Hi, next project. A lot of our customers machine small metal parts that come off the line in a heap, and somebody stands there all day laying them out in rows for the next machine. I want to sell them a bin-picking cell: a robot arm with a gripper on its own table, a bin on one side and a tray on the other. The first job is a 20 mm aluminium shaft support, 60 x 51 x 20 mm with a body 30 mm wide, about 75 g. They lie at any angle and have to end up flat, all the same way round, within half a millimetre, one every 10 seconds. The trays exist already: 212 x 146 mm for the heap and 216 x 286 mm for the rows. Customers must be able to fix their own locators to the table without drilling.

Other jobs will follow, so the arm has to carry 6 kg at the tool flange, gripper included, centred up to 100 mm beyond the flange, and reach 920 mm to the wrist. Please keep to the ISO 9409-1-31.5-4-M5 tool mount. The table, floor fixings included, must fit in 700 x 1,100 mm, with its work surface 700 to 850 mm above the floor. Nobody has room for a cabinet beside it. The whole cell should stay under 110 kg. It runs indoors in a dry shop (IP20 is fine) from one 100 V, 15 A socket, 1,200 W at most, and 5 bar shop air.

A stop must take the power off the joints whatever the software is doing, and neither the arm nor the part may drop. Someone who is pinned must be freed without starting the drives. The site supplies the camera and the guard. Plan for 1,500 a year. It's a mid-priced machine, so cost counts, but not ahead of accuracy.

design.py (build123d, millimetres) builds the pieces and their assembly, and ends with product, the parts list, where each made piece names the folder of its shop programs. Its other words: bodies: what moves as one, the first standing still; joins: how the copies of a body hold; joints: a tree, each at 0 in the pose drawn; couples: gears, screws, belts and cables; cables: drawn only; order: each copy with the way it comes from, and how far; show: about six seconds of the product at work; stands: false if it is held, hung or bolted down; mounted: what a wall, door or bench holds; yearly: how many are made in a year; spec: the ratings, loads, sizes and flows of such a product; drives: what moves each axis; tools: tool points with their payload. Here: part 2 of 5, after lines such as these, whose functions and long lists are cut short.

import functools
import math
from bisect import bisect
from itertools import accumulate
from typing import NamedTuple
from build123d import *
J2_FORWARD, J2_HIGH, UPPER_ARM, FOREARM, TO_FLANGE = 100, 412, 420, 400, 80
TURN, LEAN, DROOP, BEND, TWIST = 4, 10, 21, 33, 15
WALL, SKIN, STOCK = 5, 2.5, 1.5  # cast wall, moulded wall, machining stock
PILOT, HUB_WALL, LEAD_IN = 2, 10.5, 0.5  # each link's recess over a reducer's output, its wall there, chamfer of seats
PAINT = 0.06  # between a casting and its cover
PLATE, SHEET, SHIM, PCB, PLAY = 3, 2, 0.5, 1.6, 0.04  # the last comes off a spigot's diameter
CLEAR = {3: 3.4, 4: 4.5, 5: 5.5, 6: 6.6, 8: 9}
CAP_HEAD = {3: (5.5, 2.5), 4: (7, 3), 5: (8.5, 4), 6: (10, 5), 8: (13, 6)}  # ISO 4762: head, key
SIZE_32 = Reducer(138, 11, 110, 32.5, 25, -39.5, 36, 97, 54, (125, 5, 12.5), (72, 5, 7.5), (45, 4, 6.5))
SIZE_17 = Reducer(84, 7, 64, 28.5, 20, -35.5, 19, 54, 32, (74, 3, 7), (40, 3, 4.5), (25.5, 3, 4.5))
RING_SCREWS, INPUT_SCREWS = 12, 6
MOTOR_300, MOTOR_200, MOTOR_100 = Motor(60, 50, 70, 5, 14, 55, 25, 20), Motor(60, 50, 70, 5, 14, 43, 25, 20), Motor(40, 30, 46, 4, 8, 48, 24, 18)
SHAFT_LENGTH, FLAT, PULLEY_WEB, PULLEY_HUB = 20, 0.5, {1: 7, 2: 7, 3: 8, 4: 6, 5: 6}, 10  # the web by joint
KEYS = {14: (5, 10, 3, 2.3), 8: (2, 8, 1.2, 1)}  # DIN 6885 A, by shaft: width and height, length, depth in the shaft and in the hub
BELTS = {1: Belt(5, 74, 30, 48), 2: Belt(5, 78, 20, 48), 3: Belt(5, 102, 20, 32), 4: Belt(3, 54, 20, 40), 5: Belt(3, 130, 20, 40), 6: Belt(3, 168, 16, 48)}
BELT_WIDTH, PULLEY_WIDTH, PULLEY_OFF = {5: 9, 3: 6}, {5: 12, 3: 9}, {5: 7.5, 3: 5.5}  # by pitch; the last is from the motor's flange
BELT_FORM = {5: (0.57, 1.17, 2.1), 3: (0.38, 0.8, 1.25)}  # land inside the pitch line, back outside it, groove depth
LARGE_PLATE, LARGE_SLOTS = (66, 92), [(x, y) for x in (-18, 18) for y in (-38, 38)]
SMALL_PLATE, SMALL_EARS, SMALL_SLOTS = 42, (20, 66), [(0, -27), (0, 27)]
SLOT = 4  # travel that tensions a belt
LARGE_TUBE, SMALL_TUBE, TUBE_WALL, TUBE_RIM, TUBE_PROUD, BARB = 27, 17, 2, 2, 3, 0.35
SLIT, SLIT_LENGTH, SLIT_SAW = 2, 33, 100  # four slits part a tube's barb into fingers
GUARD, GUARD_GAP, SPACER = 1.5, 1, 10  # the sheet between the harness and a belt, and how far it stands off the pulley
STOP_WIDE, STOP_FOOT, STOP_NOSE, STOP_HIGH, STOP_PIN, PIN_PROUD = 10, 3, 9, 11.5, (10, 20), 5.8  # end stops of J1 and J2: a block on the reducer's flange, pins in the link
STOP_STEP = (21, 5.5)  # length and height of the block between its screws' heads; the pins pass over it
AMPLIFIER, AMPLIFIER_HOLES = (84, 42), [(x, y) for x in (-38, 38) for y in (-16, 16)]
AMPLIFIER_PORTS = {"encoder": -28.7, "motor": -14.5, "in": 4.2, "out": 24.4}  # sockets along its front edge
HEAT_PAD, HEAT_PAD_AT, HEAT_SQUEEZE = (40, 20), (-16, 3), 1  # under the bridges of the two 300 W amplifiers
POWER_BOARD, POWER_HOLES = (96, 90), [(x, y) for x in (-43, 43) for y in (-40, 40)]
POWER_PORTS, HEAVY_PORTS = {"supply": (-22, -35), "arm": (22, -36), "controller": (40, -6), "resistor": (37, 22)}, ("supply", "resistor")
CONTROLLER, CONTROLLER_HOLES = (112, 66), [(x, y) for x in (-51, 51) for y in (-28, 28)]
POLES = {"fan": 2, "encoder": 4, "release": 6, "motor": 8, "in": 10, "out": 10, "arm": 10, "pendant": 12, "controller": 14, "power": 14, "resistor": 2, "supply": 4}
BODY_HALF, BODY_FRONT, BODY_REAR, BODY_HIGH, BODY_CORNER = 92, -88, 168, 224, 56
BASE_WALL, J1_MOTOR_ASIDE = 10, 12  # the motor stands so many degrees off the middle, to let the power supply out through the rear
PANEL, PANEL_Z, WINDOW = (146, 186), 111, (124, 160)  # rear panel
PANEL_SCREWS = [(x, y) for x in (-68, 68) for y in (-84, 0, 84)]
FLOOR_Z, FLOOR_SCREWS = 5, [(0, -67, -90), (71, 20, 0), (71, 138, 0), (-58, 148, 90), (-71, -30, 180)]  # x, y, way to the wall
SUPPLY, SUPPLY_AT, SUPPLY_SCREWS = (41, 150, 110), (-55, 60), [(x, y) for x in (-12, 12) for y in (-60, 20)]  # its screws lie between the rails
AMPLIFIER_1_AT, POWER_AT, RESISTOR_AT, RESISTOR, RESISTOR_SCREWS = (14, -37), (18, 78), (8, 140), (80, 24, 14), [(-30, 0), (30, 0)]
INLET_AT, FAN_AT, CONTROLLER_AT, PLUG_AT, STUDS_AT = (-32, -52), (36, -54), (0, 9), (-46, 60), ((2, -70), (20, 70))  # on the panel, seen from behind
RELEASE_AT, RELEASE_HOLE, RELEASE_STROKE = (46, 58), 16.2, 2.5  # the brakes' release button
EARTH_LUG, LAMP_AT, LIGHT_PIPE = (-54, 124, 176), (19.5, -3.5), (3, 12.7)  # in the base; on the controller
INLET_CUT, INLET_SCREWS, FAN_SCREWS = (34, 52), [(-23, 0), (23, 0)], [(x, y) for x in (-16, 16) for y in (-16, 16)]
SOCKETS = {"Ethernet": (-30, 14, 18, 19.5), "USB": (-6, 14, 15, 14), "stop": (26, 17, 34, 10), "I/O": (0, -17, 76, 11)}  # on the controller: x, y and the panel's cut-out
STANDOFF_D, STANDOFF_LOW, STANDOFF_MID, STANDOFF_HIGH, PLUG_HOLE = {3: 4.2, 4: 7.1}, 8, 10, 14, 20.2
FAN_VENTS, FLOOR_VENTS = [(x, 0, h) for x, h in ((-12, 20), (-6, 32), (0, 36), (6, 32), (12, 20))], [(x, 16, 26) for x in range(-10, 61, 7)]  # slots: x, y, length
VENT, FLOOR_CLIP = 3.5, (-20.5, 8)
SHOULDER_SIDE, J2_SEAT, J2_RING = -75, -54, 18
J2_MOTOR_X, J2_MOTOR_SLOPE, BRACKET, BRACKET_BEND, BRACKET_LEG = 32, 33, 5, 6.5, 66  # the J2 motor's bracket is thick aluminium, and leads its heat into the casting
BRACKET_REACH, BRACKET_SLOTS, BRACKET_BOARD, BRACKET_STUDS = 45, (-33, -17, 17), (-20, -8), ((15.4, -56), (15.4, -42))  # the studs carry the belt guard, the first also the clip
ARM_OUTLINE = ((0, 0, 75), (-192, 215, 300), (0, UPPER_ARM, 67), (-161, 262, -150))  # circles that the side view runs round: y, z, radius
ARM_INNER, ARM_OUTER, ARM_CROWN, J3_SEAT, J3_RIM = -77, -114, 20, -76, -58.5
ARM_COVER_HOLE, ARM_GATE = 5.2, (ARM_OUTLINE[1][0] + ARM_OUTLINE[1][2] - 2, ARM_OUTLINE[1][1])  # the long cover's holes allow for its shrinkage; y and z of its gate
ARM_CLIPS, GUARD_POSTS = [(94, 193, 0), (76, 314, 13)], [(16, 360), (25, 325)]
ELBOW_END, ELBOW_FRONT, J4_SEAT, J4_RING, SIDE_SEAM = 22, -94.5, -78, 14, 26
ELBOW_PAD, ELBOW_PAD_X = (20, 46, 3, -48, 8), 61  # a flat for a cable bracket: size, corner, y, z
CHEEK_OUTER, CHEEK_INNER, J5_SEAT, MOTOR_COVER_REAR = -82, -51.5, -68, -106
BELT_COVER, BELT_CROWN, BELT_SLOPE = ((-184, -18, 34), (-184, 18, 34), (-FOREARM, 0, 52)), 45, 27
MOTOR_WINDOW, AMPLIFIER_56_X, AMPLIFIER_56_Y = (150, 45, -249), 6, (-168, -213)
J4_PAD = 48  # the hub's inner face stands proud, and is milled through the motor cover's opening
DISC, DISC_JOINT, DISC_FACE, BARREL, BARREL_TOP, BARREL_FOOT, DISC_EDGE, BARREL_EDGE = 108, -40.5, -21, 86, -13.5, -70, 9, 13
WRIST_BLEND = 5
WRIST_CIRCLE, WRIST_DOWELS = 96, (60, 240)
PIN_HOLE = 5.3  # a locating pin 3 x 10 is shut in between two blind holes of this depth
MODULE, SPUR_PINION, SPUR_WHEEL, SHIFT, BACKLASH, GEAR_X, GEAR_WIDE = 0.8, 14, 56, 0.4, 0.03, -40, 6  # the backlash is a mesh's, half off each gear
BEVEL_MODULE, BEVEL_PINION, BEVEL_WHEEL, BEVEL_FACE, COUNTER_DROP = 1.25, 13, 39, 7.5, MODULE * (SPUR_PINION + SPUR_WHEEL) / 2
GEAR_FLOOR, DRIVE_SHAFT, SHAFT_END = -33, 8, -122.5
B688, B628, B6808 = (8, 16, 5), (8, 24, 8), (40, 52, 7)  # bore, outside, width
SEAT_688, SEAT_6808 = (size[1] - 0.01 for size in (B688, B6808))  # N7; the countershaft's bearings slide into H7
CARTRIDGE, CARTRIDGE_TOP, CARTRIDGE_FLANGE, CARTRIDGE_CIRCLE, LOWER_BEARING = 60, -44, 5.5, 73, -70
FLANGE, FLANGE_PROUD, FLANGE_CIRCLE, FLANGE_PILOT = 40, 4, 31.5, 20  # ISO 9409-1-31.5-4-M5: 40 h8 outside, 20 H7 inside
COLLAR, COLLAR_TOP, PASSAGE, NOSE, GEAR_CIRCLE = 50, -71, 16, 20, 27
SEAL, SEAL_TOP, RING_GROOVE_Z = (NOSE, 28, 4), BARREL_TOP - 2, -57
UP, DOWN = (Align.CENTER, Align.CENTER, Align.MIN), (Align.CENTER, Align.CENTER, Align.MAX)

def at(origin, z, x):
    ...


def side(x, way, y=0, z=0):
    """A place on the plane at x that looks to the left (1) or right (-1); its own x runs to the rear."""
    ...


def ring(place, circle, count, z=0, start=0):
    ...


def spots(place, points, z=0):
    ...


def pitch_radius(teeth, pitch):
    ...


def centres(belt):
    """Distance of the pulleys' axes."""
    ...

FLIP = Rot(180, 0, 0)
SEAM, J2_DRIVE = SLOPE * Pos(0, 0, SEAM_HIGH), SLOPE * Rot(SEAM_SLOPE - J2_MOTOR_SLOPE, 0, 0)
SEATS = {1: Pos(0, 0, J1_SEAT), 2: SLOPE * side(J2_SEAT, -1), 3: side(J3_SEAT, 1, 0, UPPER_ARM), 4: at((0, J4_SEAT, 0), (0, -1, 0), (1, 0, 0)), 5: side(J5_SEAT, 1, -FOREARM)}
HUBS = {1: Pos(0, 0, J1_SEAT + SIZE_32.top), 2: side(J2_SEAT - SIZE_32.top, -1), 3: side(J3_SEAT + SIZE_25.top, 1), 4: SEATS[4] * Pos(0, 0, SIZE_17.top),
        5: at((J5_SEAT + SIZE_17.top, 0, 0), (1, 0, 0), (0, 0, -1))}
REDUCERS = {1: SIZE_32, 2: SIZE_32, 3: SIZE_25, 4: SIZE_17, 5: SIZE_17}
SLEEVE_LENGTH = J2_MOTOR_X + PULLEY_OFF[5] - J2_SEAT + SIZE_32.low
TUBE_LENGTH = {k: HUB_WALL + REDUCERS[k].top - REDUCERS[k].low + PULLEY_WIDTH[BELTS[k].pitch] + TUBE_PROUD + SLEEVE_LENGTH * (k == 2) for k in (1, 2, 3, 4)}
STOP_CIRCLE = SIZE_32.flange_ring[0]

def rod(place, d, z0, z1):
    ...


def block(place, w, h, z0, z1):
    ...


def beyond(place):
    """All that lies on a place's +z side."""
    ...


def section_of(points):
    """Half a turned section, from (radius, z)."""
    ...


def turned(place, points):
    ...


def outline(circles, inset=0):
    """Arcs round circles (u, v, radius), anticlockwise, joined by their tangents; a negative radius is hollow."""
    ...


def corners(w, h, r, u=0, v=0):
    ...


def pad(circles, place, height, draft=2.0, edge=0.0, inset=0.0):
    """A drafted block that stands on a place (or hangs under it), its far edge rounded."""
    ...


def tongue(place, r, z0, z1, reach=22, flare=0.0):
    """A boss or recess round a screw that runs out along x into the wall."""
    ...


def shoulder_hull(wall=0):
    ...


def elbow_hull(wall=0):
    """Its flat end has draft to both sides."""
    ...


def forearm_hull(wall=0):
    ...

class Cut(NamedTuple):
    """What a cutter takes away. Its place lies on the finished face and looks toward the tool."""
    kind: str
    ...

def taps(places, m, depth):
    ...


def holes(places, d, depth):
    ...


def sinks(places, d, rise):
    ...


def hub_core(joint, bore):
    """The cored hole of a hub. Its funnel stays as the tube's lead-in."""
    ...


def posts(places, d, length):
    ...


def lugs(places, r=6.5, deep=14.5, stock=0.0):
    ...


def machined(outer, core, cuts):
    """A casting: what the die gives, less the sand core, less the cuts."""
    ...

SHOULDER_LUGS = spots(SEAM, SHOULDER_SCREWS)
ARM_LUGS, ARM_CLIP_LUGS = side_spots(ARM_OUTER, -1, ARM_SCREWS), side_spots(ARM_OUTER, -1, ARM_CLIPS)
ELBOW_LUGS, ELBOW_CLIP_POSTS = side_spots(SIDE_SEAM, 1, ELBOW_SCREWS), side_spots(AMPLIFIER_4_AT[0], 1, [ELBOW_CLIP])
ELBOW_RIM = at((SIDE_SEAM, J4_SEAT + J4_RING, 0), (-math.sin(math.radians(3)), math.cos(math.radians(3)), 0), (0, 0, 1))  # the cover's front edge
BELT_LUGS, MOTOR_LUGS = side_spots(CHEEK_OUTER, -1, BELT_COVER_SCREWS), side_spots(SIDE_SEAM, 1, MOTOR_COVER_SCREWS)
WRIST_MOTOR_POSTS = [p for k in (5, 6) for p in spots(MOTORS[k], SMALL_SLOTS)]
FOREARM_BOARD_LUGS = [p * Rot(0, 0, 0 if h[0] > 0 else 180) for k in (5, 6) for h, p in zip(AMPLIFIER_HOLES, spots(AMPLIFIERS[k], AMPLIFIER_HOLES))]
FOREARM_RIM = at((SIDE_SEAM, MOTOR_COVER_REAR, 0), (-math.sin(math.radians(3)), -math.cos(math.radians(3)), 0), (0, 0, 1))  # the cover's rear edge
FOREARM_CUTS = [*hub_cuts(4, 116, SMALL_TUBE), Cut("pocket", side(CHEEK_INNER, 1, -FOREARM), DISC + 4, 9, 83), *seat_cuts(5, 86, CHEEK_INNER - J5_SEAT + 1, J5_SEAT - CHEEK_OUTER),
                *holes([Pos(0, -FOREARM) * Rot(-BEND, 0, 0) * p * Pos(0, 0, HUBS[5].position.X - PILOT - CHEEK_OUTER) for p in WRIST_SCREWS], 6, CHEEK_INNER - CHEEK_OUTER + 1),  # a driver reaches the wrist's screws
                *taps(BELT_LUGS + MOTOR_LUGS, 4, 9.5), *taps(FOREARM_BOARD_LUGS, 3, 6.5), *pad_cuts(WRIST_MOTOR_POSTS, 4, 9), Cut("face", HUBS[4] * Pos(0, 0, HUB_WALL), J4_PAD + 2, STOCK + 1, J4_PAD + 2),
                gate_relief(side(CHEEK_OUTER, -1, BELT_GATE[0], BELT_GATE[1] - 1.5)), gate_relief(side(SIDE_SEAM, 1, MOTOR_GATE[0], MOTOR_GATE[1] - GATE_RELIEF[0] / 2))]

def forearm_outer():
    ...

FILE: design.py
@functools.cache
def forearm_core():
    """The forearm's room."""
    cheek = side(CHEEK_OUTER, -1)
    with BuildPart() as core:
        add(forearm_hull(WALL - 1))
        add([beyond(HUBS[4] * Pos(0, 0, HUB_WALL - STOCK) * FLIP), beyond(cheek * Pos(0, 0, -WALL + 1)), beyond(at((0, DISC / 2 + 6 - FOREARM, 0), (0, -1, 0), (1, 0, 0)))], mode=Mode.SUBTRACT)
        add(lugs(BELT_LUGS + MOTOR_LUGS) + lugs(FOREARM_BOARD_LUGS, 4, 11) + [rod(HUBS[4], J4_PAD, 0, HUB_WALL + STOCK)], mode=Mode.SUBTRACT)
        add(block(side(SIDE_SEAM, 1, -200), 200, 130, 0, 45) & beyond(FOREARM_RIM))  # the motor cover's opening
        add(block(cheek * Pos(-295, 0), 350, 130, 0, 30) - posts(WRIST_MOTOR_POSTS, 8.5, 18))
        add(pad(corners(*MOTOR_WINDOW[:2], 2, MOTOR_WINDOW[2]), cheek * Pos(0, 0, -WALL - 1), WALL + 2, 0) - posts(WRIST_MOTOR_POSTS, 8.5, 22))
        add(turned(SEATS[5], [(0, -16), (SIZE_17.body / 2 - STOCK, -16), (SIZE_17.body / 2 - STOCK, STOCK), (41.5, STOCK), (41.5, 40), (0, 40)]))
        add([hub_core(4, SMALL_TUBE), rod(HUBS[4], 116, -20, -PILOT - STOCK)])
    return core.part


def make_forearm():
    return machined(forearm_outer(), forearm_core(), FOREARM_CUTS)


# ================================================================ wrist
JOINT_FACE, BARREL_FACE = at((DISC_JOINT, 0, 0), (-1, 0, 0), (0, 0, -1)), Pos(0, 0, BARREL_FOOT) * FLIP
WHEEL_FLOOR = JOINT_FACE * Pos(COUNTER_DROP, 0, DISC_JOINT - GEAR_FLOOR)
WRIST_PINS = [JOINT_FACE * Rot(0, 0, a) * Pos(WRIST_CIRCLE / 2, 0) for a in WRIST_DOWELS]
CARTRIDGE_SCREWS = ring(BARREL_FACE, CARTRIDGE_CIRCLE, 6, start=30)
WRIST_CUTS = [Cut("pocket", JOINT_FACE, DISC + 2, 4, 78), Cut("pocket", WHEEL_FLOOR, 47.5, GEAR_FLOOR - DISC_JOINT + 1, 0), Cut("seat", WHEEL_FLOOR, B628[1], B628[2] - 0.5, 0),
              Cut("sink", WHEEL_FLOOR * Pos(0, 0, -17), 21, 14), *taps(ring(JOINT_FACE, WRIST_CIRCLE, 6, start=30), 3, 7.5), *[Cut("ream", p, 3, PIN_HOLE) for p in WRIST_PINS],
              Cut("pocket", BARREL_FACE, BARREL + 4, STOCK + 1, CARTRIDGE - 2 * STOCK), Cut("bore", BARREL_FACE, CARTRIDGE, CARTRIDGE_TOP - BARREL_FOOT + 1, CARTRIDGE - 2 * STOCK), *taps(CARTRIDGE_SCREWS, 3, 7.5),
              Cut("pocket", Pos(0, 0, SEAL_TOP), SEAL[1] + 4, 3, NOSE + 2), Cut("seat", Pos(0, 0, SEAL_TOP), SEAL[1], SEAL[2], NOSE + 2)]


@functools.cache
def wrist_outer():
    disc = turned(JOINT_FACE * FLIP, [(0, -6), (DISC / 2, -6), (DISC / 2, DISC_FACE - DISC_JOINT - 2), (0, DISC_FACE - DISC_JOINT)])
    barrel = turned(Pos(), [(0, BARREL_FOOT - 6), (BARREL / 2, BARREL_FOOT - 6), (BARREL / 2, BARREL_TOP - 2), (0, BARREL_TOP)])
    with BuildPart() as wrist:
        add(disc.fillet(DISC_EDGE, disc.edges().filter_by(GeomType.CIRCLE).sort_by(Axis.X)[-1:]))
        add(barrel.fillet(BARREL_EDGE, barrel.edges().filter_by(GeomType.CIRCLE).sort_by(Axis.Z)[-1:]))
        fillet(wrist.edges().filter_by(GeomType.BSPLINE).filter_by(lambda e: e.center().X > DISC_JOINT), WRIST_BLEND)
    return wrist.part


@functools.cache
def wrist_core():
    """The gear room."""
    with BuildPart() as core:
        add(turned(Pos(), [(0, BARREL_FOOT - 5), (CARTRIDGE / 2 - STOCK, BARREL_FOOT - 5), (CARTRIDGE / 2 - STOCK, CARTRIDGE_TOP + 1), (26, CARTRIDGE_TOP + 1), (26, BARREL_TOP - 8.5), (NOSE / 2 + 1, BARREL_TOP - 8.5), (NOSE / 2 + 1, 5), (0, 5)]))
        add([block(JOINT_FACE * Pos(12, 0), DISC + 34, DISC + 8, STOCK, 16), block(BARREL_FACE, BARREL + 10, DISC + 8, STOCK, 16)])
        add(rod(JOINT_FACE, 80, DISC_JOINT - GEAR_FLOOR, 3) - rod(WHEEL_FLOOR, 43, -1, STOCK))
    return core.part


def make_wrist_body():
    return machined(wrist_outer(), wrist_core(), WRIST_CUTS)


# ================================================================ covers
def cover_outer(skin, screws, hole=CLEAR[4]):
    """What the cavity forms: the skin with a recess and a hole for each screw."""
    return (skin & beyond(screws[0] * Pos(0, 0, PAINT))) - [tongue(p, 4.5, SKIN, 60, 30, 1.5) for p in screws] - [rod(p, hole, -1, SKIN + 1) for p in screws]


def cover_room(room, screws):
    """What the core forms: the room, less the wall round each recess."""
    return room - [tongue(p, 4.4 + SKIN, -2, 70, 30, 1.5) for p in screws]


def shell(forms):
    with BuildPart() as cover:
        add(forms[0])
        add(forms[1], mode=Mode.SUBTRACT)
    return cover.part


@functools.cache
def shoulder_cover_forms():
    end = SEAM * Pos(SHOULDER_SIDE, 0) * Rot(0, 91, 0)
    room = (shoulder_hull(SKIN) & beyond(end * Pos(0, 0, SKIN))) + (rod(SEATS[2], SIZE_32.flange, 10, 30) & beyond(end))
    return cover_outer(shoulder_hull() & beyond(SEAM) & beyond(end), SHOULDER_LUGS), cover_room(room & beyond(SEAM * Pos(0, 0, -1)), SHOULDER_LUGS)


@functools.cache
def arm_cover_forms():
    rim = side(ARM_OUTER, 1)
    return cover_outer(pad(ARM_OUTLINE, rim, -ARM_CROWN, 20, 9, 2), ARM_LUGS, ARM_COVER_HOLE), cover_room(pad(ARM_OUTLINE, rim * Pos(0, 0, 1), SKIN - ARM_CROWN - 1, 20, 9 - SKIN, 1.8 + SKIN), ARM_LUGS)


@functools.cache
def elbow_cover_forms():
    seam, rim = side(SIDE_SEAM, 1), ELBOW_RIM * Pos(0, 0, 0.4)
    flat, foot = corners(*ELBOW_PAD), side(ELBOW_PAD_X - 16, 1)
    skin = elbow_hull() + pad(flat, foot, 16, 2) - [rod(foot * Pos(ELBOW_PAD[3], ELBOW_PAD[4] + z), 4, 5, 17) for z in (-14, 14)]
    room = elbow_hull(SKIN) + pad(corners(ELBOW_PAD[0] - 2 * SKIN, ELBOW_PAD[1] - 2 * SKIN, 1.5, *ELBOW_PAD[3:]), foot, 16 - SKIN, 2)
    return cover_outer(skin & beyond(seam) & beyond(rim), ELBOW_LUGS), cover_room(room & beyond(seam * Pos(0, 0, -1)) & beyond(rim), ELBOW_LUGS)


@functools.cache
def motor_cover_forms():
    seam, rim = side(SIDE_SEAM, 1), FOREARM_RIM * Pos(0, 0, 0.4)
    return cover_outer(forearm_hull() & beyond(seam) & beyond(rim), MOTOR_LUGS), cover_room(forearm_hull(SKIN) & beyond(seam * Pos(0, 0, -1)) & beyond(rim), MOTOR_LUGS)


@functools.cache
def belt_cover_forms():
    rim = side(CHEEK_OUTER, 1)
    return cover_outer(pad(BELT_COVER, rim, -BELT_CROWN, BELT_SLOPE, 7), BELT_LUGS), cover_room(pad(BELT_COVER, rim * Pos(0, 0, 1), SKIN - BELT_CROWN - 1, BELT_SLOPE, 7 - SKIN, SKIN - 0.2), BELT_LUGS)


def make_shoulder_cover():
    return shell(shoulder_cover_forms())


def make_upper_arm_cover():
    return shell(arm_cover_forms())


def make_elbow_cover():
    return shell(elbow_cover_forms())


def make_forearm_motor_cover():
    return shell(motor_cover_forms())


def make_forearm_belt_cover():
    return shell(belt_cover_forms())


# ================================================================ turned pieces
def lathe(section, cuts=()):
    """A turned piece with its holes."""
    with BuildPart() as piece:
        revolve(section_of(section), Axis.Z)
        for kinds in (("face", "pocket", "sink"), ("seat", "bore"), ("tap", "hole", "ream")):
            if chosen := [c.solid() for c in cuts if c.kind in kinds]:
                add(chosen, mode=Mode.SUBTRACT)
    return piece.part


def sunk(places, m, grip):
    """Counterbored holes for cap screws; a place is the face that the head goes into."""
    return [*sinks([p * Pos(0, 0, -m - 0.3) for p in places], CAP_HEAD[m][0] + 1, m + 0.5), *holes(places, CLEAR[m], grip + 1)]


def tube_section(d, length):
    """A cable tube: its barb snaps behind the link's hub, the bush then keeps its fingers spread, and it keeps the harness off the reducer's input shaft."""
    r, seat, catch = d / 2 - TUBE_WALL, (d - PLAY) / 2, -HUB_WALL - 0.2
    return [(r, TUBE_RIM, 1), (d / 2 + TUBE_RIM, TUBE_RIM, 0.4), (d / 2 + TUBE_RIM, 0), (seat, 0), (seat, catch), (d / 2 + BARB, catch), (d / 2 + BARB, catch - 0.5), (d / 2 - 0.3, catch - 3.5),
            (d / 2 - 0.3, -length, 0.4), (r, -length, 0.8)]


TUBES = {f"{name} tube": tube_section(SMALL_TUBE if k == 4 else LARGE_TUBE, TUBE_LENGTH[k]) for k, name in enumerate(("Waist", "Shoulder", "Elbow", "Forearm"), 1)}
SAW_Z = TUBE_RIM - SLIT_LENGTH + SLIT_SAW / 2
DUST_RING = [(49, 1.5), (63, 1.5, 0.5), (63, 0), (59.05, 0), (59.05, -6, 0.5), (56, -6), (56, -0.5), (49, -0.5)]  # 0.1 tight in the upper arm
SLEEVE = [(SIZE_32.bore / 2, 0), (SIZE_32.end / 2 + PLAY / 2, 0), (SIZE_32.end / 2 + PLAY / 2, -PILOT, LEAD_IN), (30, -PILOT, LEAD_IN), (30, 4, LEAD_IN), ((SIZE_32.end - PLAY) / 2, 4),
          ((SIZE_32.end - PLAY) / 2, SLEEVE_LENGTH, LEAD_IN), (SIZE_32.bore / 2, SLEEVE_LENGTH, LEAD_IN)]
SLEEVE_CUTS = holes(ring(Pos(0, 0, SLEEVE_LENGTH), SIZE_32.input_ring[0], INPUT_SCREWS), 5, SLEEVE_LENGTH + 0.5)


def slit_tube(name):
    with BuildPart() as tube:
        revolve(section_of(TUBES[name]), Axis.Z)
        add([rod(Rot(0, 0, a) * side(0, 1, 0, SAW_Z), SLIT_SAW, -SLIT / 2, SLIT / 2) for a in (0, 90)], mode=Mode.SUBTRACT)
    return tube.part


def make_waist_tube():
    return slit_tube("Waist tube")


def make_shoulder_tube():
    return slit_tube("Shoulder tube")


def make_elbow_tube():
    return slit_tube("Elbow tube")


def make_forearm_tube():
    return slit_tube("Forearm tube")


def make_dust_ring():
    return lathe(DUST_RING)


def make_input_sleeve():
    return lathe(SLEEVE, SLEEVE_CUTS)


# ---------------------------------------------------------------- end stop
STOP_HALF = STOP_CIRCLE / 2 * math.sin(math.pi / RING_SCREWS)
STOP_CUTS = holes(spots(Pos(), [(0, -STOP_HALF), (0, STOP_HALF)], STOP_FOOT), CLEAR[5], STOP_FOOT + 0.5)


def make_stop_block():
    """Two of the reducer's screws hold it."""
    with BuildPart() as stop:
        with BuildSketch():
            SlotCenterToCenter(2 * STOP_HALF, STOP_WIDE, rotation=90)
        extrude(amount=STOP_FOOT)
        Box(STOP_WIDE, *STOP_STEP, align=UP)
        Box(STOP_WIDE, STOP_NOSE, STOP_HIGH, align=UP)
        add([c.solid() for c in STOP_CUTS], mode=Mode.SUBTRACT)
    return stop.part


# ---------------------------------------------------------------- wrist plate: z = 0 lies on J5's output, x points to the countershaft
WRIST_THICK = DISC_JOINT - J5_SEAT - SIZE_17.top
WRIST_PLATE = [(6.5, 0, 0.3), (SIZE_17.output / 2, 0), (SIZE_17.output / 2, -PILOT, LEAD_IN), (DISC / 2, -PILOT, 0.8), (DISC / 2, WRIST_THICK, 0.3), (SEAT_688 / 2, WRIST_THICK, LEAD_IN),
               (SEAT_688 / 2, WRIST_THICK - B688[2]), (6.5, WRIST_THICK - B688[2])]
WRIST_HUB_SCREWS = ring(Pos(0, 0, WRIST_THICK), SIZE_17.output_ring[0], RING_SCREWS)[1:]  # the countershaft takes the first one's place
COUNTER_SEAT = Pos(COUNTER_DROP, 0, WRIST_THICK)
WRIST_PLATE_CUTS = [*sunk(WRIST_HUB_SCREWS, 3, WRIST_THICK), Cut("seat", COUNTER_SEAT, B688[1], B688[2]), Cut("sink", COUNTER_SEAT * Pos(0, 0, -B688[2] - 0.6), 13, 1),
                    *[Cut("ream", Rot(0, 0, -a) * Pos(WRIST_CIRCLE / 2, 0, WRIST_THICK), 3, PIN_HOLE) for a in WRIST_DOWELS], *sunk(ring(Pos(0, 0, -PILOT) * FLIP, WRIST_CIRCLE, 6, start=30), 3, WRIST_THICK + PILOT)]


def make_wrist_plate():
    return lathe(WRIST_PLATE, WRIST_PLATE_CUTS)


# ---------------------------------------------------------------- flange cartridge and spindle, in the wrist's frame
# Both shims are picked in steps of 0.05: the one under the cartridge sets the bevel pair's backlash, the one under the ring gear the bearings' preload.
CARTRIDGE_SEAT = BARREL_FOOT - SHIM
CARTRIDGE_FOOT = CARTRIDGE_SEAT - CARTRIDGE_FLANGE
O_RING, GROOVE_WIDE, GROOVE_DEEP = (56, 2), 2.7, 1.6
CARTRIDGE_SECTION = [(SEAT_6808 / 2, CARTRIDGE_FOOT, LEAD_IN), (BARREL / 2, CARTRIDGE_FOOT, 0.8), (BARREL / 2, CARTRIDGE_SEAT, 0.3), ((CARTRIDGE - PLAY) / 2, CARTRIDGE_SEAT),
                     *[(r, RING_GROOVE_Z + s * GROOVE_WIDE / 2) for s in (-1, 1) for r in ((CARTRIDGE - PLAY) / 2, CARTRIDGE / 2 - GROOVE_DEEP)[::-s]],
                     ((CARTRIDGE - PLAY) / 2, CARTRIDGE_TOP, 0.8), (SEAT_6808 / 2, CARTRIDGE_TOP, LEAD_IN), (SEAT_6808 / 2, CARTRIDGE_TOP - B6808[2]), (24, CARTRIDGE_TOP - B6808[2]),
                     (24, LOWER_BEARING + B6808[2]), (SEAT_6808 / 2, LOWER_BEARING + B6808[2])]
CARTRIDGE_CUTS = sunk(ring(Pos(0, 0, CARTRIDGE_FOOT) * FLIP, CARTRIDGE_CIRCLE, 6, start=30), 3, CARTRIDGE_FLANGE)
FLANGE_FACE, FLANGE_PIN = Pos(0, 0, -TO_FLANGE) * FLIP, Pos(0, -FLANGE_CIRCLE / 2)
SPIGOT, SPIGOT_TOP = FLANGE - PLAY / 2, FLANGE_PROUD - TO_FLANGE
SPINDLE = [(FLANGE_PILOT / 2, -TO_FLANGE, LEAD_IN), (SPIGOT / 2, -TO_FLANGE, LEAD_IN), (SPIGOT / 2, SPIGOT_TOP), (COLLAR / 2, SPIGOT_TOP, 0.3), (COLLAR / 2, COLLAR_TOP, 0.3), (21.7, COLLAR_TOP),
           (21.7, LOWER_BEARING), (B6808[0] / 2, LOWER_BEARING),
           (B6808[0] / 2, CARTRIDGE_TOP, LEAD_IN), (NOSE / 2, CARTRIDGE_TOP), (NOSE / 2, BARREL_TOP + 0.5, 0.8), (PASSAGE / 2, BARREL_TOP + 0.5, 0.6), (PASSAGE / 2, 5 - TO_FLANGE), (FLANGE_PILOT / 2, 5 - TO_FLANGE)]
SPINDLE_CUTS = [*taps(ring(FLANGE_FACE, FLANGE_CIRCLE, 4, start=45), 5, 9), Cut("ream", FLANGE_PIN * FLANGE_FACE, 5, 7), *taps(ring(Pos(0, 0, CARTRIDGE_TOP), GEAR_CIRCLE, 6), 3, 5)]


def make_flange_cartridge():
    return lathe(CARTRIDGE_SECTION, CARTRIDGE_CUTS)


def make_flange_spindle():
    return lathe(SPINDLE, SPINDLE_CUTS)


# ================================================================ J6 gearing
PRESSURE = math.radians(20)
KEY = (2, 2, GEAR_WIDE)


def polar(r, a):
    return r * math.cos(a), r * math.sin(a)


def spur_outline(teeth, shift):
    """Involute teeth; one points along x."""
    pitch = MODULE * teeth / 2
    base, root, tip = pitch * math.cos(PRESSURE), pitch + MODULE * (shift - 1.25), pitch + MODULE * (shift + 1)

    def half(r):
        a = math.acos(min(base / r, 1))
        return (MODULE * (math.pi / 2 + 2 * shift * math.tan(PRESSURE)) - BACKLASH / 2) / (2 * pitch) + math.tan(PRESSURE) - PRESSURE - math.tan(a) + a

    radii, edges = [root + (tip - root) * k / 6 for k in range(7)], []
    for k in range(teeth):
        a, step = 2 * math.pi * k / teeth, 2 * math.pi / teeth
        rise, fall = [polar(r, a - half(r)) for r in radii], [polar(r, a + half(r)) for r in radii[::-1]]
        edges += [Edge.make_spline([Vector(p) for p in flank]) for flank in (rise, fall)]
        edges += [Edge.make_three_point_arc(*p) for p in ((rise[-1], polar(tip, a), fall[0]), (fall[-1], polar(root, a + step / 2), polar(root, a + step - half(root))))]
    return Face(Wire(edges))


def tip_radius(teeth, shift):
    return MODULE * (teeth / 2 + 1 + shift)

def bevel_cone(teeth, mate, shift, near, far, phase=0.0):
    """Straight bevel teeth (spherical involutes) that run from the apex at the origin toward -z."""
    cone, distance = math.atan2(teeth, mate), BEVEL_MODULE * math.hypot(teeth, mate) / 2
    base, root, tip = math.asin(math.sin(cone) * math.cos(PRESSURE)), cone + BEVEL_MODULE * (shift - 1.25) / distance, cone + BEVEL_MODULE * (shift + 1) / distance

    def unwound(t):
        return math.acos(math.cos(t) / math.cos(base)) / math.sin(base) - math.acos(math.tan(base) / math.tan(t)) if t > base else 0

    pieces = 3 if teeth > mate else 8
    flank = [(t := root + (tip - root) * k / pieces, (math.pi / 2 + 2 * shift * math.tan(PRESSURE) - BACKLASH / 2 / BEVEL_MODULE) / teeth + unwound(cone) - unwound(t)) for k in range(pieces + 1)]
    star = [polar(math.tan(t), 2 * math.pi * (k + phase) / teeth + s * a) for k in range(teeth) for s in (-1, 1) for t, a in flank[::-s]]
    return Solid.make_loft([Wire.make_polygon([(x * h, y * h, -h) for x, y in star]) for h in (near, far)], ruled=True)


# The shafts' z is the wrist's x.
PINION_TIP, WHEEL_TIP = tip_radius(SPUR_PINION, SHIFT), tip_radius(SPUR_WHEEL, -SHIFT)
SHAFT_SECTION = [(0, SHAFT_END), (DRIVE_SHAFT / 2, SHAFT_END, LEAD_IN), (DRIVE_SHAFT / 2, DISC_JOINT), (4.5, DISC_JOINT), (4.5, GEAR_X), (PINION_TIP, GEAR_X), (PINION_TIP, GEAR_X + GEAR_WIDE), (0, GEAR_X + GEAR_WIDE)]
SHAFT_CUTS = [Cut("face", at((0, DRIVE_SHAFT / 2 - FLAT, SHAFT_END + 4), (0, 1, 0), (1, 0, 0)), DRIVE_SHAFT + 4, 2, 10)]
WHEEL_SECTION = [(DRIVE_SHAFT / 2 - 0.01, DISC_JOINT, 0.3), (4.9, DISC_JOINT), (4.9, GEAR_X), (WHEEL_TIP, GEAR_X), (WHEEL_TIP, GEAR_X + GEAR_WIDE), (4.9, GEAR_X + GEAR_WIDE), (4.9, GEAR_X + GEAR_WIDE + 0.5),
                 (DRIVE_SHAFT / 2 - 0.01, GEAR_X + GEAR_WIDE + 0.5, 0.3)]
KEYWAY = DRIVE_SHAFT / 2 + KEYS[DRIVE_SHAFT][3]


def key_seat(d, start):
    """The floor of a keyseat in a shaft along z; the pulley begins at start."""
    _, length, deep, _ = KEYS[d]
    return at((d / 2 - deep, 0, start + 1 + length / 2), (1, 0, 0), (0, 0, 1))


SHAFT_KEY = Rot(0, 0, 180) * key_seat(DRIVE_SHAFT, SHAFT_END)


def make_shaft_key(d):
    wide, length = KEYS[d][:2]
    with BuildPart() as key:
        with BuildSketch():
            SlotOverall(length, wide)
        extrude(amount=wide)
    return key.part


def make_drive_shaft():
    key = SHAFT_KEY * make_shaft_key(DRIVE_SHAFT)
    with BuildPart() as shaft:
        add(lathe(SHAFT_SECTION, SHAFT_CUTS))
        add(key, mode=Mode.SUBTRACT)
        extrude(Pos(0, 0, GEAR_X) * (Face.make_rect(30, 30) - spur_outline(SPUR_PINION, SHIFT)), GEAR_WIDE, (0, 0, 1), mode=Mode.SUBTRACT)
    return shaft.part


def make_spur_wheel():
    with BuildPart() as wheel:
        revolve(section_of(WHEEL_SECTION), Axis.Z)
        extrude(Pos(0, 0, GEAR_X) * (Face.make_rect(60, 60) - spur_outline(SPUR_WHEEL, -SHIFT)), GEAR_WIDE, (0, 0, 1), mode=Mode.SUBTRACT)
        add(block(Pos(KEYWAY / 2, 0), KEYWAY, KEY[0], GEAR_X - 1, GEAR_X + GEAR_WIDE + 1), mode=Mode.SUBTRACT)
    return wheel.part


def make_key():
    with BuildPart() as key:
        add(block(Pos(KEYWAY - 0.2 - KEY[1] / 2, 0), KEY[1], KEY[0], GEAR_X, GEAR_X + KEY[2]))
    return key.part


def make_bevel_pinion():
    heel, seat = -BEVEL_MODULE * BEVEL_WHEEL / 2, GEAR_FLOOR - 0.5 + B628[2]
    with BuildPart() as pinion:
        revolve(section_of([(0, DISC_JOINT - B688[2]), (DRIVE_SHAFT / 2, DISC_JOINT - B688[2], 0.3), (DRIVE_SHAFT / 2, seat), (5.8, seat), (5.8, heel), (0, heel)]), Axis.Z)
        add(Rot(0, 0, -180 / SPUR_WHEEL) * bevel_cone(BEVEL_PINION, BEVEL_WHEEL, SHIFT, -heel - BEVEL_FACE, -heel))
        add(block(Pos(KEYWAY - 0.2, 0), 2 * KEY[1], KEY[0], GEAR_X, GEAR_X + KEY[2]), mode=Mode.SUBTRACT)
    return pinion.part


def make_bevel_wheel():
    """Its origin is the apex. Its ledge presses on the upper bearing's inner ring."""
    heel, back, gap = BEVEL_MODULE * BEVEL_WHEEL / 2, CARTRIDGE_TOP + COUNTER_DROP, (180 - TWIST) * BEVEL_WHEEL / 360
    with BuildPart() as wheel:
        revolve(section_of([(NOSE / 2 + PLAY / 2, back + SHIM, 0.3), (20.2, back + SHIM), (20.2, back), (21.7, back), (21.7, back + SHIM), (heel, back + SHIM), (heel, -3), (heel - BEVEL_FACE, -3),
                            (heel - BEVEL_FACE, back + 4), (NOSE / 2 + PLAY / 2, back + 4)]), Axis.Z)
        add(bevel_cone(BEVEL_WHEEL, BEVEL_PINION, -SHIFT, 2, 1 - back, gap + 0.5), mode=Mode.INTERSECT)
        add([rod(p, CLEAR[3], back - 1, 0) for p in ring(Pos(), GEAR_CIRCLE, 6)], mode=Mode.SUBTRACT)
    return wheel.part


# ================================================================ reducers, motors and belts, bought
def make_reducer_housing(r):
    """Circular spline, and the crossed roller bearing's outer ring."""
    shaft, cup = r.end / 2 + 0.1, r.body / 2 - 11.8
    return lathe([(shaft, -r.depth), ((r.body - PLAY) / 2, -r.depth, 0.8), ((r.body - PLAY) / 2, 0), (r.flange / 2, 0), (r.flange / 2, r.thick, 0.5), (r.body / 2, r.thick), (r.body / 2, r.top - 4, 0.5),
                  (r.output / 2 + 0.1, r.top - 4), (r.output / 2 + 0.1, 0), (cup, 0), (cup, 4 - r.depth), (shaft, 4 - r.depth)],
                 holes(ring(Pos(0, 0, r.thick), r.flange_ring[0], RING_SCREWS, start=15), CLEAR[r.flange_ring[1]], r.thick))


def output_taps(r):
    return taps(ring(Pos(0, 0, r.top), r.output_ring[0], RING_SCREWS), *r.output_ring[1:])


def input_taps(r):
    return taps(ring(Pos(0, 0, r.low) * FLIP, r.input_ring[0], INPUT_SCREWS), *r.input_ring[1:])


def make_reducer_output(r):
    """Flexspline, and the crossed roller bearing's inner ring."""
    shaft, cup = r.end / 2 + 0.1, r.body / 2 - 12
    return lathe([(shaft, 0.1), (cup - 0.8, 0.1), (cup - 0.8, 6 - r.depth), (cup, 6 - r.depth), (cup, 0.1), ((r.output - PLAY) / 2, 0.1), ((r.output - PLAY) / 2, r.top, 0.5), (shaft, r.top)], output_taps(r))


def make_reducer_input(r):
    """Hollow shaft with the wave generator."""
    shaft, cam = (r.end - PLAY) / 2, r.body / 2 - 13
    return lathe([(r.bore / 2, r.low), (shaft, r.low, 0.3), (shaft, 7 - r.depth), (cam, 7 - r.depth), (cam, 15 - r.depth), (shaft, 15 - r.depth), (shaft, r.top - 1), (r.bore / 2, r.top - 1)], input_taps(r))


def motor_taps(m):
    return taps(ring(Pos(), m.circle, 4, start=45), m.thread, 8)


def motor_block(m, top, length, corner):
    with BuildSketch(Plane.XY.offset(top - length)) as frame:
        Rectangle(m.square, m.square)
        chamfer(frame.vertices(), corner)
    return Solid.extrude(frame.face().moved(Pos(0, 0, top - length - frame.face().center().Z)), (0, 0, length))


def make_motor_stator(m):
    with BuildPart() as stator:
        add([motor_block(m, 0, 11, 0.04 * m.square), motor_block(m, -11, m.stator - 11, 0.16 * m.square), rod(Pos(), m.pilot - PLAY, 0, 2.5)])
        add([rod(Pos(), m.shaft + 0.1, -m.stator, 3), rod(Pos(), m.square / 2 + 0.6, 7 - m.stator, -10), *[c.solid() for c in motor_taps(m)]], mode=Mode.SUBTRACT)
    return stator.part


def make_motor_rotor(m, pitch):
    """Shaft, magnets, brake disc and code disc. The pulley stops on a shoulder."""
    r, brake, shoulder = m.shaft / 2, -m.stator - m.brake, PULLEY_OFF[pitch]
    section = [(0, brake - 7), (0.25 * m.square, brake - 7), (0.25 * m.square, brake - 5), (r, brake - 5), (r, brake + 5), (0.35 * m.square, brake + 5), (0.35 * m.square, brake + 8), (r, brake + 8), (r, 8 - m.stator),
               (m.square / 4, 8 - m.stator), (m.square / 4, -11), (r, -11), (r, 3), (r + 1, 3), (r + 1, shoulder), (r, shoulder), (r, SHAFT_LENGTH, 0.4), (0, SHAFT_LENGTH)]
    flat, key = Cut("face", at((0, r - FLAT, SHAFT_LENGTH), (0, 1, 0), (0, 0, 1)), 2 * (SHAFT_LENGTH - shoulder), 2, m.shaft), key_seat(m.shaft, shoulder) * make_shaft_key(m.shaft)
    with BuildPart() as rotor:
        add(lathe(section, [flat]))
        add(key, mode=Mode.SUBTRACT)
    return rotor.part


def make_motor_brake(m):
    with BuildPart() as brake:
        add(motor_block(m, -m.stator, m.brake, 0.16 * m.square))
        add([rod(Pos(0, 0, -m.stator - m.brake), *size) for size in ((m.shaft + 0.6, 0, m.brake), (0.7 * m.square + 2, 4.8, 8.2))], mode=Mode.SUBTRACT)
    return brake.part


def motor_port(m, lead):
    """The socket of the motor and brake (1) or of the encoder (-1)."""
    return at((7 * lead, m.square / 2, -m.stator - m.brake - m.encoder / 2), (0, 1, 0), (1, 0, 0))


def make_motor_encoder(m):
    top = -m.stator - m.brake
    with BuildPart() as encoder:
        add(motor_block(m, top, m.encoder, 0.22 * m.square))
        add([block(Pos(0, m.square / 2), m.square, 12, top - m.encoder, top), rod(Pos(), m.square / 2 + 4, top - 10, top)], mode=Mode.SUBTRACT)
        add([block(motor_port(m, lead), 11, 11, -6, 0) for lead in (-1, 1)])
    return encoder.part


def toothed(teeth, pitch):
    """A flanged pulley's rim, standing on z = 0, with a groove at x."""
    land, _, deep = BELT_FORM[pitch]
    tip, wide, groove = pitch_radius(teeth, pitch) - land, PULLEY_WIDTH[pitch], 0.32 * pitch
    with BuildPart() as rim:
        with BuildSketch(Plane.XY.offset(1)):
            Circle(tip)
            with PolarLocations(tip - deep + groove, teeth):
                Circle(groove, mode=Mode.SUBTRACT)
        extrude(amount=wide - 2)
        add([rod(Pos(), 2 * tip + pitch, z, z + 1) for z in (0, wide - 1)])
    return rim.part


def set_screw_tap(teeth, pitch, bore, z):
    rim = pitch_radius(teeth, pitch) if z > 0 else bore
    return Cut("tap", at((0, rim, z), (0, 1, 0), (1, 0, 0)), 4 if pitch == 5 else 3, rim - bore / 2 + FLAT, rim - bore / 2 + 1)


def make_shaft_pulley(teeth, pitch, bore, hub=(0, 0), screw=None):
    """A key carries its torque, and a set screw on the shaft's flat keeps it on; hub: its diameter and length under z = 0."""
    with BuildPart() as pulley:
        add(toothed(teeth, pitch))
        if hub[1]:
            Cylinder(hub[0] / 2, hub[1], align=DOWN)
        add([rod(Pos(), bore + PLAY / 2, -hub[1], PULLEY_WIDTH[pitch]), set_screw_tap(teeth, pitch, bore, screw or PULLEY_WIDTH[pitch] / 2).solid()], mode=Mode.SUBTRACT)
        add(block(Pos(bore / 2, 0), 2 * KEYS[bore][3], KEYS[bore][0], -hub[1], PULLEY_WIDTH[pitch]), mode=Mode.SUBTRACT)
    return pulley.part


def make_input_pulley(joint):
    """A pulley with a collar that goes over a reducer's input shaft. J5's holds the outer bearing of the J6 drive shaft."""
    r, belt = REDUCERS[joint], BELTS[joint]
    (circle, m, _), web, wide = r.input_ring, PULLEY_WEB[joint], PULLEY_WIDTH[belt.pitch]
    with BuildPart() as pulley:
        add(toothed(belt.large, belt.pitch))
        revolve(section_of([(r.end / 2, 0), (r.end / 2, -PILOT, 0.3), (r.end / 2 + 3, -PILOT), (r.end / 2 + 3, 0)]), Axis.Z)
        add([rod(Pos(), circle + CAP_HEAD[m][0] + 1, web, wide), *[rod(p, CLEAR[m], 0, web) for p in ring(Pos(), circle, INPUT_SCREWS)]], mode=Mode.SUBTRACT)
        add([rod(Pos(), 13, 0, web), rod(Pos(), SEAT_688, web - B688[2], web)] if joint == 5 else rod(Pos(), r.bore, 0, web), mode=Mode.SUBTRACT)
    return pulley.part


def make_belt(belt):
    """The small pulley's axis is z, the large one lies along x."""
    land, back, deep = BELT_FORM[belt.pitch]
    wheels = [(0, 0, pitch_radius(belt.small, belt.pitch)), (centres(belt), 0, pitch_radius(belt.large, belt.pitch))]
    groove, (r1, r2) = 0.32 * belt.pitch, (w[2] for w in wheels)
    a, under = math.asin((r2 - r1) / wheels[1][0]), land + deep - groove
    wrap, run = r1 * (math.pi / 2 - a), wheels[1][0] * math.cos(a)

    def tooth(s):
        if s < wrap:
            return polar(r1 - under, math.pi - s / r1)
        if s < wrap + run:
            return Vector(polar(r1 - under, math.pi / 2 + a)) + Vector(polar(s - wrap, a))
        return Vector(wheels[1][:2]) + Vector(polar(r2 - under, math.pi / 2 + a - (s - wrap - run) / r2))

    upper = [Vector(tooth(k * belt.pitch)) for k in range(belt.teeth // 2 + 1)]
    with BuildPart() as loop:
        with BuildSketch():
            add(outline(wheels, -back) - outline(wheels, land))
            with Locations(*upper, *[(p.X, -p.Y) for p in upper[1:-1]]):
                Circle(0.28 * belt.pitch)
        extrude(amount=BELT_WIDTH[belt.pitch] / 2, both=True)
    return loop.part


# ================================================================ sheet metal and boards
class Blank(NamedTuple):
    """A flat piece: corners (x, y, radius), holes (x, y, d) and windows (x, y, width, height, corner radius)."""
    corners: list
    holes: list
    windows: list


def box_corners(w, h, r):
    return [(a * w / 2, b * h / 2, r) for a, b in ((1, -1), (1, 1), (-1, 1), (-1, -1))]


def motor_holes(m, x=0.0):
    return [(x, 0, m.pilot + 0.2), *[(x + p.position.X, p.position.Y, CLEAR[m.thread]) for p in ring(Pos(), m.circle, 4, start=45)]]


def shifted(points, by, d):
    return [(by[0] + p[0], by[1] + p[1], d) for p in points]


def blank_face(blank):
    with BuildSketch() as flat:
        Polygon(*[c[:2] for c in blank.corners], align=None)
        for x, y, r in blank.corners:
            if r:
                fillet(flat.vertices().sort_by_distance((x, y, 0))[0], r)
        for x, y, d in blank.holes:
            with Locations((x, y)):
                Circle(d / 2, mode=Mode.SUBTRACT)
        for x, y, w, h, r in blank.windows:
            with Locations((x, y)):
                if 2 * r < min(w, h):
                    RectangleRounded(w, h, r, mode=Mode.SUBTRACT)
                else:
                    SlotOverall(max(w, h), min(w, h), rotation=90 * (h > w), mode=Mode.SUBTRACT)
    return flat.face()


def flat_piece(blank, thickness):
    with BuildPart() as piece:
        extrude(blank_face(blank), thickness, (0, 0, 1))
    return piece.part


EAR, BACK = (SMALL_EARS[0] / 2, SMALL_EARS[1] / 2), SMALL_PLATE / 2
SMALL_HALF = [(BACK, -BACK, 3), (BACK, BACK, 3), (EAR[0], BACK, 2), (EAR[0], EAR[1], 4), (-EAR[0], EAR[1], 4), (-EAR[0], BACK, 2)]
LARGE_BLANK = Blank(box_corners(*LARGE_PLATE, 6), motor_holes(MOTOR_300), [(x, y, CLEAR[4] + SLOT, CLEAR[4], CLEAR[4] / 2) for x, y in LARGE_SLOTS])
SMALL_BLANK = Blank([(s * x, s * y, r) for s in (1, -1) for x, y, r in SMALL_HALF], motor_holes(MOTOR_100), [(x, y, CLEAR[4] + SLOT, CLEAR[4], CLEAR[4] / 2) for x, y in SMALL_SLOTS])
# The J2 bracket: a top that lies on the shoulder's lugs and carries the amplifier, a tab for guard and clip, and a leg for the motor.
BEND_X, LEG_HALF, TAIL_END, TAB_X, TAB_END = J2_MOTOR_X - BRACKET_BEND, BRACKET_LEG / 2, BRACKET_REACH + 8, BRACKET_STUDS[0][0] - 9, BRACKET_STUDS[0][1] - 9
BRACKET_FLAT = Blank([(BEND_X, LEG_HALF, 0), (BEND_X - 2, LEG_HALF, 1), (BEND_X - 2, TAIL_END, 4), (BRACKET_SLOTS[0] - 7, TAIL_END, 6), (BRACKET_SLOTS[0] - 7, 16, 3), (-65, 16, 4), (-65, -LEG_HALF, 4),
                      (TAB_X, -LEG_HALF, 3), (TAB_X, TAB_END, 4), (BEND_X - 2, TAB_END, 4), (BEND_X - 2, -LEG_HALF, 1), (BEND_X, -LEG_HALF, 0)],
                     [*shifted(AMPLIFIER_HOLES, BRACKET_BOARD, STANDOFF_D[3]), *shifted(BRACKET_STUDS, (0, 0), STANDOFF_D[4])],
                     [(x, BRACKET_REACH, CLEAR[4], CLEAR[4] + SLOT, CLEAR[4] / 2) for x in BRACKET_SLOTS])
LEG_DROP = MOTOR_300.square / 2  # from the bend to the motor's axis
BRACKET_SIDE = Blank([(0, -LEG_HALF, 0), (LEG_DROP + LEG_HALF, -LEG_HALF, 8), (LEG_DROP + LEG_HALF, LEG_HALF, 8), (0, LEG_HALF, 0)], motor_holes(MOTOR_300, LEG_DROP), [])
LEG_FACE, BRACKET_SINK = at((J2_MOTOR_X + BRACKET, 0, -BRACKET_BEND), (1, 0, 0), (0, 0, -1)), 11  # the belt runs over the motor's screws, so their heads are sunk
BRACKET_SINKS = sinks(ring(LEG_FACE * Pos(LEG_DROP, 0), MOTOR_300.circle, 4, PLATE - BRACKET, 45), BRACKET_SINK, BRACKET - PLATE + 0.5)
# The guards lie between the harness and the belts of J2 and J3, and the cable tube's end comes through them. J2's moves with the motor, so its hole is long.
GUARD_BEND, J2_ALONG, GUARD_HOLE = 4.5, -centres(BELTS[2]), LARGE_TUBE + 2
GUARD_X, GUARD_DROP, GUARD_ENDS = J2_MOTOR_X + PULLEY_OFF[5] + PULLEY_WIDTH[5] + GUARD_GAP - GUARD_BEND, LEG_DROP + BRACKET_BEND + STANDOFF_LOW - GUARD_BEND, (J2_ALONG - 25, J2_ALONG + 45)
GUARD_TOP = Blank([(GUARD_X, GUARD_ENDS[1], 0), (BEND_X - 2, GUARD_ENDS[1], 3), (BEND_X - 2, -35, 5), (TAB_X, -35, 5), (TAB_X, J2_ALONG + 15, 5), (J2_MOTOR_X, GUARD_ENDS[0], 5), (GUARD_X, GUARD_ENDS[0], 0)],
                  shifted(BRACKET_STUDS, (0, 0), CLEAR[4]), [])
GUARD_SIDE = Blank([(0, GUARD_ENDS[0], 0), (GUARD_DROP + 23, GUARD_ENDS[0], 15), (GUARD_DROP + 23, GUARD_ENDS[1], 15), (0, GUARD_ENDS[1], 0)], [], [(GUARD_DROP, J2_ALONG, GUARD_HOLE, GUARD_HOLE + SLOT, GUARD_HOLE / 2)])
ELBOW_GUARD = Blank([(y, -z, r) for y, z, r in ((-32, UPPER_ARM + 32, 25), (36, UPPER_ARM + 32, 25), (50, 345, 8), (36, 315, 8), (14, 315, 8), (-32, UPPER_ARM - 30, 25))],
                    [(0, -UPPER_ARM, GUARD_HOLE), *[(y, -z, CLEAR[4]) for y, z in GUARD_POSTS]], [])
FLOOR_INSET = BASE_WALL + 2.5
FLOOR_EDGE = (BODY_HALF - FLOOR_INSET, BODY_FRONT + FLOOR_INSET, BODY_REAR - 13)
FLOOR_BLANK = Blank([(FLOOR_EDGE[0], FLOOR_EDGE[1], BODY_CORNER - FLOOR_INSET), (FLOOR_EDGE[0], FLOOR_EDGE[2], 12), (-FLOOR_EDGE[0], FLOOR_EDGE[2], 12), (-FLOOR_EDGE[0], FLOOR_EDGE[1], BODY_CORNER - FLOOR_INSET)],
                    [*shifted(FLOOR_SCREWS, (0, 0), CLEAR[4]), *shifted(SUPPLY_SCREWS, SUPPLY_AT, CLEAR[4]), *shifted(RESISTOR_SCREWS, RESISTOR_AT, CLEAR[4]),
                     *shifted(AMPLIFIER_HOLES, AMPLIFIER_1_AT, STANDOFF_D[3]), *shifted(POWER_HOLES, POWER_AT, STANDOFF_D[3]), (*FLOOR_CLIP, STANDOFF_D[4])],
                    [(x, y, VENT, h, VENT / 2) for x, y, h in FLOOR_VENTS])
PANEL_BLANK = Blank(box_corners(*PANEL, 5), [*shifted(PANEL_SCREWS, (0, 0), CLEAR[4]), *shifted(INLET_SCREWS, INLET_AT, CLEAR[3]), *shifted(FAN_SCREWS, FAN_AT, CLEAR[3]),
                                             *shifted(CONTROLLER_HOLES, CONTROLLER_AT, STANDOFF_D[3]), (*PLUG_AT, PLUG_HOLE), (*RELEASE_AT, RELEASE_HOLE), *shifted(STUDS_AT, (0, 0), 4), *shifted([LAMP_AT], CONTROLLER_AT, LIGHT_PIPE[0])],
                    [(*INLET_AT, *INLET_CUT, 1.5), *[(FAN_AT[0] + x, FAN_AT[1] + y, VENT, h, VENT / 2) for x, y, h in FAN_VENTS],
                     *[(CONTROLLER_AT[0] + x, CONTROLLER_AT[1] + y, w, h, 1) for x, y, w, h in SOCKETS.values()]])


def shim_face(outside, bore, circle, start):
    with BuildSketch() as shim:
        Circle(outside / 2)
        Circle(bore / 2, mode=Mode.SUBTRACT)
        with PolarLocations(circle / 2, 6, start):
            Circle(CLEAR[3] / 2, mode=Mode.SUBTRACT)
    return shim.face()


SHIMS = {"Mesh shim": (BARREL - 0.6, CARTRIDGE + 0.6, CARTRIDGE_CIRCLE, 30), "Preload shim": (B6808[0] - 1, NOSE + 0.6, GEAR_CIRCLE, 0)}


def make_mesh_shim():
    with BuildPart() as shim:
        extrude(shim_face(*SHIMS["Mesh shim"]), SHIM)
    return shim.part


def make_preload_shim():
    with BuildPart() as shim:
        extrude(shim_face(*SHIMS["Preload shim"]), SHIM)
    return shim.part


def make_large_motor_plate():
    return flat_piece(LARGE_BLANK, PLATE)


def make_small_motor_plate():
    return flat_piece(SMALL_BLANK, PLATE)


def bent_piece(top, leg, thickness, radius):
    """A top that lies on z = 0, and a leg that hangs from it; the bend begins between the top's first and last corners."""
    (x, y1, _), (_, y0, _) = top.corners[0], top.corners[-1]
    with BuildPart() as piece:
        extrude(blank_face(top), thickness, (0, 0, 1))
        revolve(Plane.YZ.offset(x) * Pos((y0 + y1) / 2, thickness / 2) * Face.make_rect(y1 - y0, thickness), Axis((x, 0, -radius), (0, 1, 0)), 90)
        extrude(at((x + radius, 0, -radius), (1, 0, 0), (0, 0, -1)) * blank_face(leg), thickness, (1, 0, 0))
    return piece.part


def make_motor_bracket():
    with BuildPart() as bracket:
        add(bent_piece(BRACKET_FLAT, BRACKET_SIDE, BRACKET, BRACKET_BEND))
        add([c.solid() for c in BRACKET_SINKS], mode=Mode.SUBTRACT)
    return bracket.part


def make_shoulder_belt_guard():
    return bent_piece(GUARD_TOP, GUARD_SIDE, GUARD, GUARD_BEND)


def make_elbow_belt_guard():
    return flat_piece(ELBOW_GUARD, GUARD)


def make_bottom_plate():
    return flat_piece(FLOOR_BLANK, SHEET)


def make_rear_panel():
    return flat_piece(PANEL_BLANK, SHEET)


def bare_board(size, screws, pegs=()):
    return flat_piece(Blank(box_corners(*size, 2), shifted(screws, (0, 0), 3.2) + list(pegs), []), PCB)


def make_amplifier_board():
    pegs = {4: (0,), 8: (-2.35, 2.35), 10: (-3.85, 3.85)}  # of the sockets, by their poles
    return bare_board(AMPLIFIER, AMPLIFIER_HOLES, [(x + u, 4.6 - AMPLIFIER[1] / 2, 3) for name, x in AMPLIFIER_PORTS.items() for u in pegs[POLES[name]]])


def make_power_board():
    """With the holes of the heavy sockets' pegs and pins."""
    drilled = []
    for name, peg, columns in zip(HEAVY_PORTS, (8, 6.2), ((-2.85, 2.85), (0,))):
        for u, v, d in [(-peg, -3.2, 3), (peg, -3.2, 3), *[(u, v, 1.8) for u in columns for v in (-2.85, 2.85)]]:
            p = (TOP_PORTS[name] * Pos(u, v)).position
            drilled.append((p.X, p.Y, d))
    return bare_board(POWER_BOARD, POWER_HOLES, drilled)


def make_controller_board():
    return bare_board(CONTROLLER, CONTROLLER_HOLES, shifted([(-5.7, 3), (5.7, 3)], SOCKETS["Ethernet"], 3.1) + shifted([(-6, 0), (6, 0)], SOCKETS["USB"], 2.3))


# ================================================================ electric units, bought
SUPPLY_TAPS, RESISTOR_TAPS = (taps([p * FLIP for p in spots(Pos(), points)], 4, 6) for points in (SUPPLY_SCREWS, RESISTOR_SCREWS))
SUPPLY_PORTS = {name: Pos(0, y, SUPPLY[2] + 10) for name, y in (("mains", 62), ("output", -62))}
TAG_END = at((0, -13, 2.2), (0, -1, 0), (1, 0, 0))
STOP_SCREWS, VALVE_SCREWS, REGULATOR_SCREWS = [(-27, 20), (27, -20)], [(-13, 0), (13, 0)], [(-17, 0), (17, 0)]
STOP_STROKE, STOP_ENTRY, INLET_MOUTH = 5, at((0, -34, 16), (0, -1, 0), (1, 0, 0)), (29, 21)
REGULATOR_PORTS = [side(s * 12.5, s, -35, 14.5) for s in (-1, 1)]  # in and out
VALVE_PORTS = [at((x, s * 13.5, 9), (0, s, 0), (1, 0, 0)) for x, s in ((-6.5, 1), (6.5, 1), (0, -1))]  # A, B and P


def make_power_supply():
    with BuildPart() as supply:
        Box(*SUPPLY, align=UP)
        add([block(p, 36, 12, -10, 0) for p in SUPPLY_PORTS.values()])
        add([c.solid() for c in SUPPLY_TAPS] + [block(Pos(0, y, SUPPLY[2]), 30, 4, -2, 0) for y in range(-45, 46, 9)], mode=Mode.SUBTRACT)
    return supply.part


def make_braking_resistor():
    with BuildPart() as resistor:
        Box(*RESISTOR, align=UP)
        add([c.solid() for c in RESISTOR_TAPS] + [block(Pos(0, y, RESISTOR[2]), RESISTOR[0], 2.5, -3, 0) for y in (-7, 0, 7)], mode=Mode.SUBTRACT)
    return resistor.part


def make_mains_inlet():
    """IEC 60320 C20 under its breaker."""
    with BuildPart() as inlet:
        with BuildSketch():
            RectangleRounded(INLET_CUT[0] + 4, INLET_CUT[1] + 4, 2)
            SlotOverall(56, 10)
            with Locations(*INLET_SCREWS):
                Circle(CLEAR[3] / 2, mode=Mode.SUBTRACT)
        extrude(amount=3)
        add([pad(corners(INLET_CUT[0] - 0.4, INLET_CUT[1] - 0.4, 2), Pos(), -26, 0), block(Pos(0, 15, 3) * Rot(8, 0, 0), 22, 12, -2, 2.5)])
        add(block(Pos(0, -12), *INLET_MOUTH, -17, 3), mode=Mode.SUBTRACT)
    return inlet.part


def make_mains_connector():
    """IEC 60320 C19."""
    with BuildPart() as connector:
        add([block(Pos(), INLET_MOUTH[0] + PLAY, INLET_MOUTH[1], -20, 0), pad(corners(33, 25, 4), Pos(), 28, 8, 2)])
    return connector.part


def make_mains_plug():
    """NEMA 5-15P."""
    with BuildPart() as plug:
        Box(26, 26, 27, align=UP)
        fillet(plug.edges(), 3)
        add([*[block(side(13, 1, y, 18.5), 1.5, 6.35, 0, 17.5) for y in (-6.35, 6.35)], rod(side(13, 1, 0, 6.6), 4.75, 0, 20.6)])
    return plug.part


def make_fan():
    with BuildPart() as fan:
        with BuildSketch():
            RectangleRounded(40, 40, 3)
            Circle(18.7, mode=Mode.SUBTRACT)
            Circle(10.5)
            with Locations(*FAN_SCREWS):
                Circle(1.75, mode=Mode.SUBTRACT)
        extrude(amount=10)
        add([block(p, 10, 2, 0, 2) for p in ring(Pos(), 29, 3)] + [block(p * Rot(35, 0, 0), 8.5, 8, -0.4, 0.4) for p in ring(Pos(), 27, 7, 6)])
    return fan.part


def make_earth_tag():
    with BuildPart() as tag:
        add([rod(Pos(), 8, 0, 0.8), block(Pos(0, -5), 3.6, 6, 0, 0.8), rod(TAG_END, 4, -7, 0)])
        Cylinder(2.15, 0.8, align=UP, mode=Mode.SUBTRACT)
    return tag.part


HEAT_GAPS = {1: STANDOFF_LOW - SHEET, 2: STANDOFF_MID - BRACKET}


def make_thermal_pad(gap):
    """It is named for the gap that it fills, and is thicker, so that the board squeezes it."""
    with BuildPart() as filler:
        with Locations((0, 0, -gap)):
            Box(*HEAT_PAD, gap + HEAT_SQUEEZE, align=UP)
    return filler.part


def make_light_pipe():
    r, length = LIGHT_PIPE[0] / 2, LIGHT_PIPE[1]
    return lathe([(0, -length), (r - 0.1, -length), (r - 0.1, 0), (r + 1, 0), (r + 1, 1, 0.5), (0, 1)])


def make_data_socket(name, mouth):
    w, h = SOCKETS[name][2:]
    with BuildPart() as socket:
        Box(w - 1.6, h - 1.6, STANDOFF_HIGH + 2, align=UP)
        add(block(Pos(), *mouth, 5, STANDOFF_HIGH + 2), mode=Mode.SUBTRACT)
    return socket.part


def make_pendant_socket():
    return lathe([(0, -12), (10, -12), (10, 0), (12.5, 0), (12.5, 2), (9, 2), (9, 12, 0.5), (0, 12)])


def make_pendant_plug():
    return lathe([(9, 2), (12, 2, 0.5), (12, 18, 1), (10, 18), (10, 52, 3), (0, 52), (0, 12), (9, 12)])
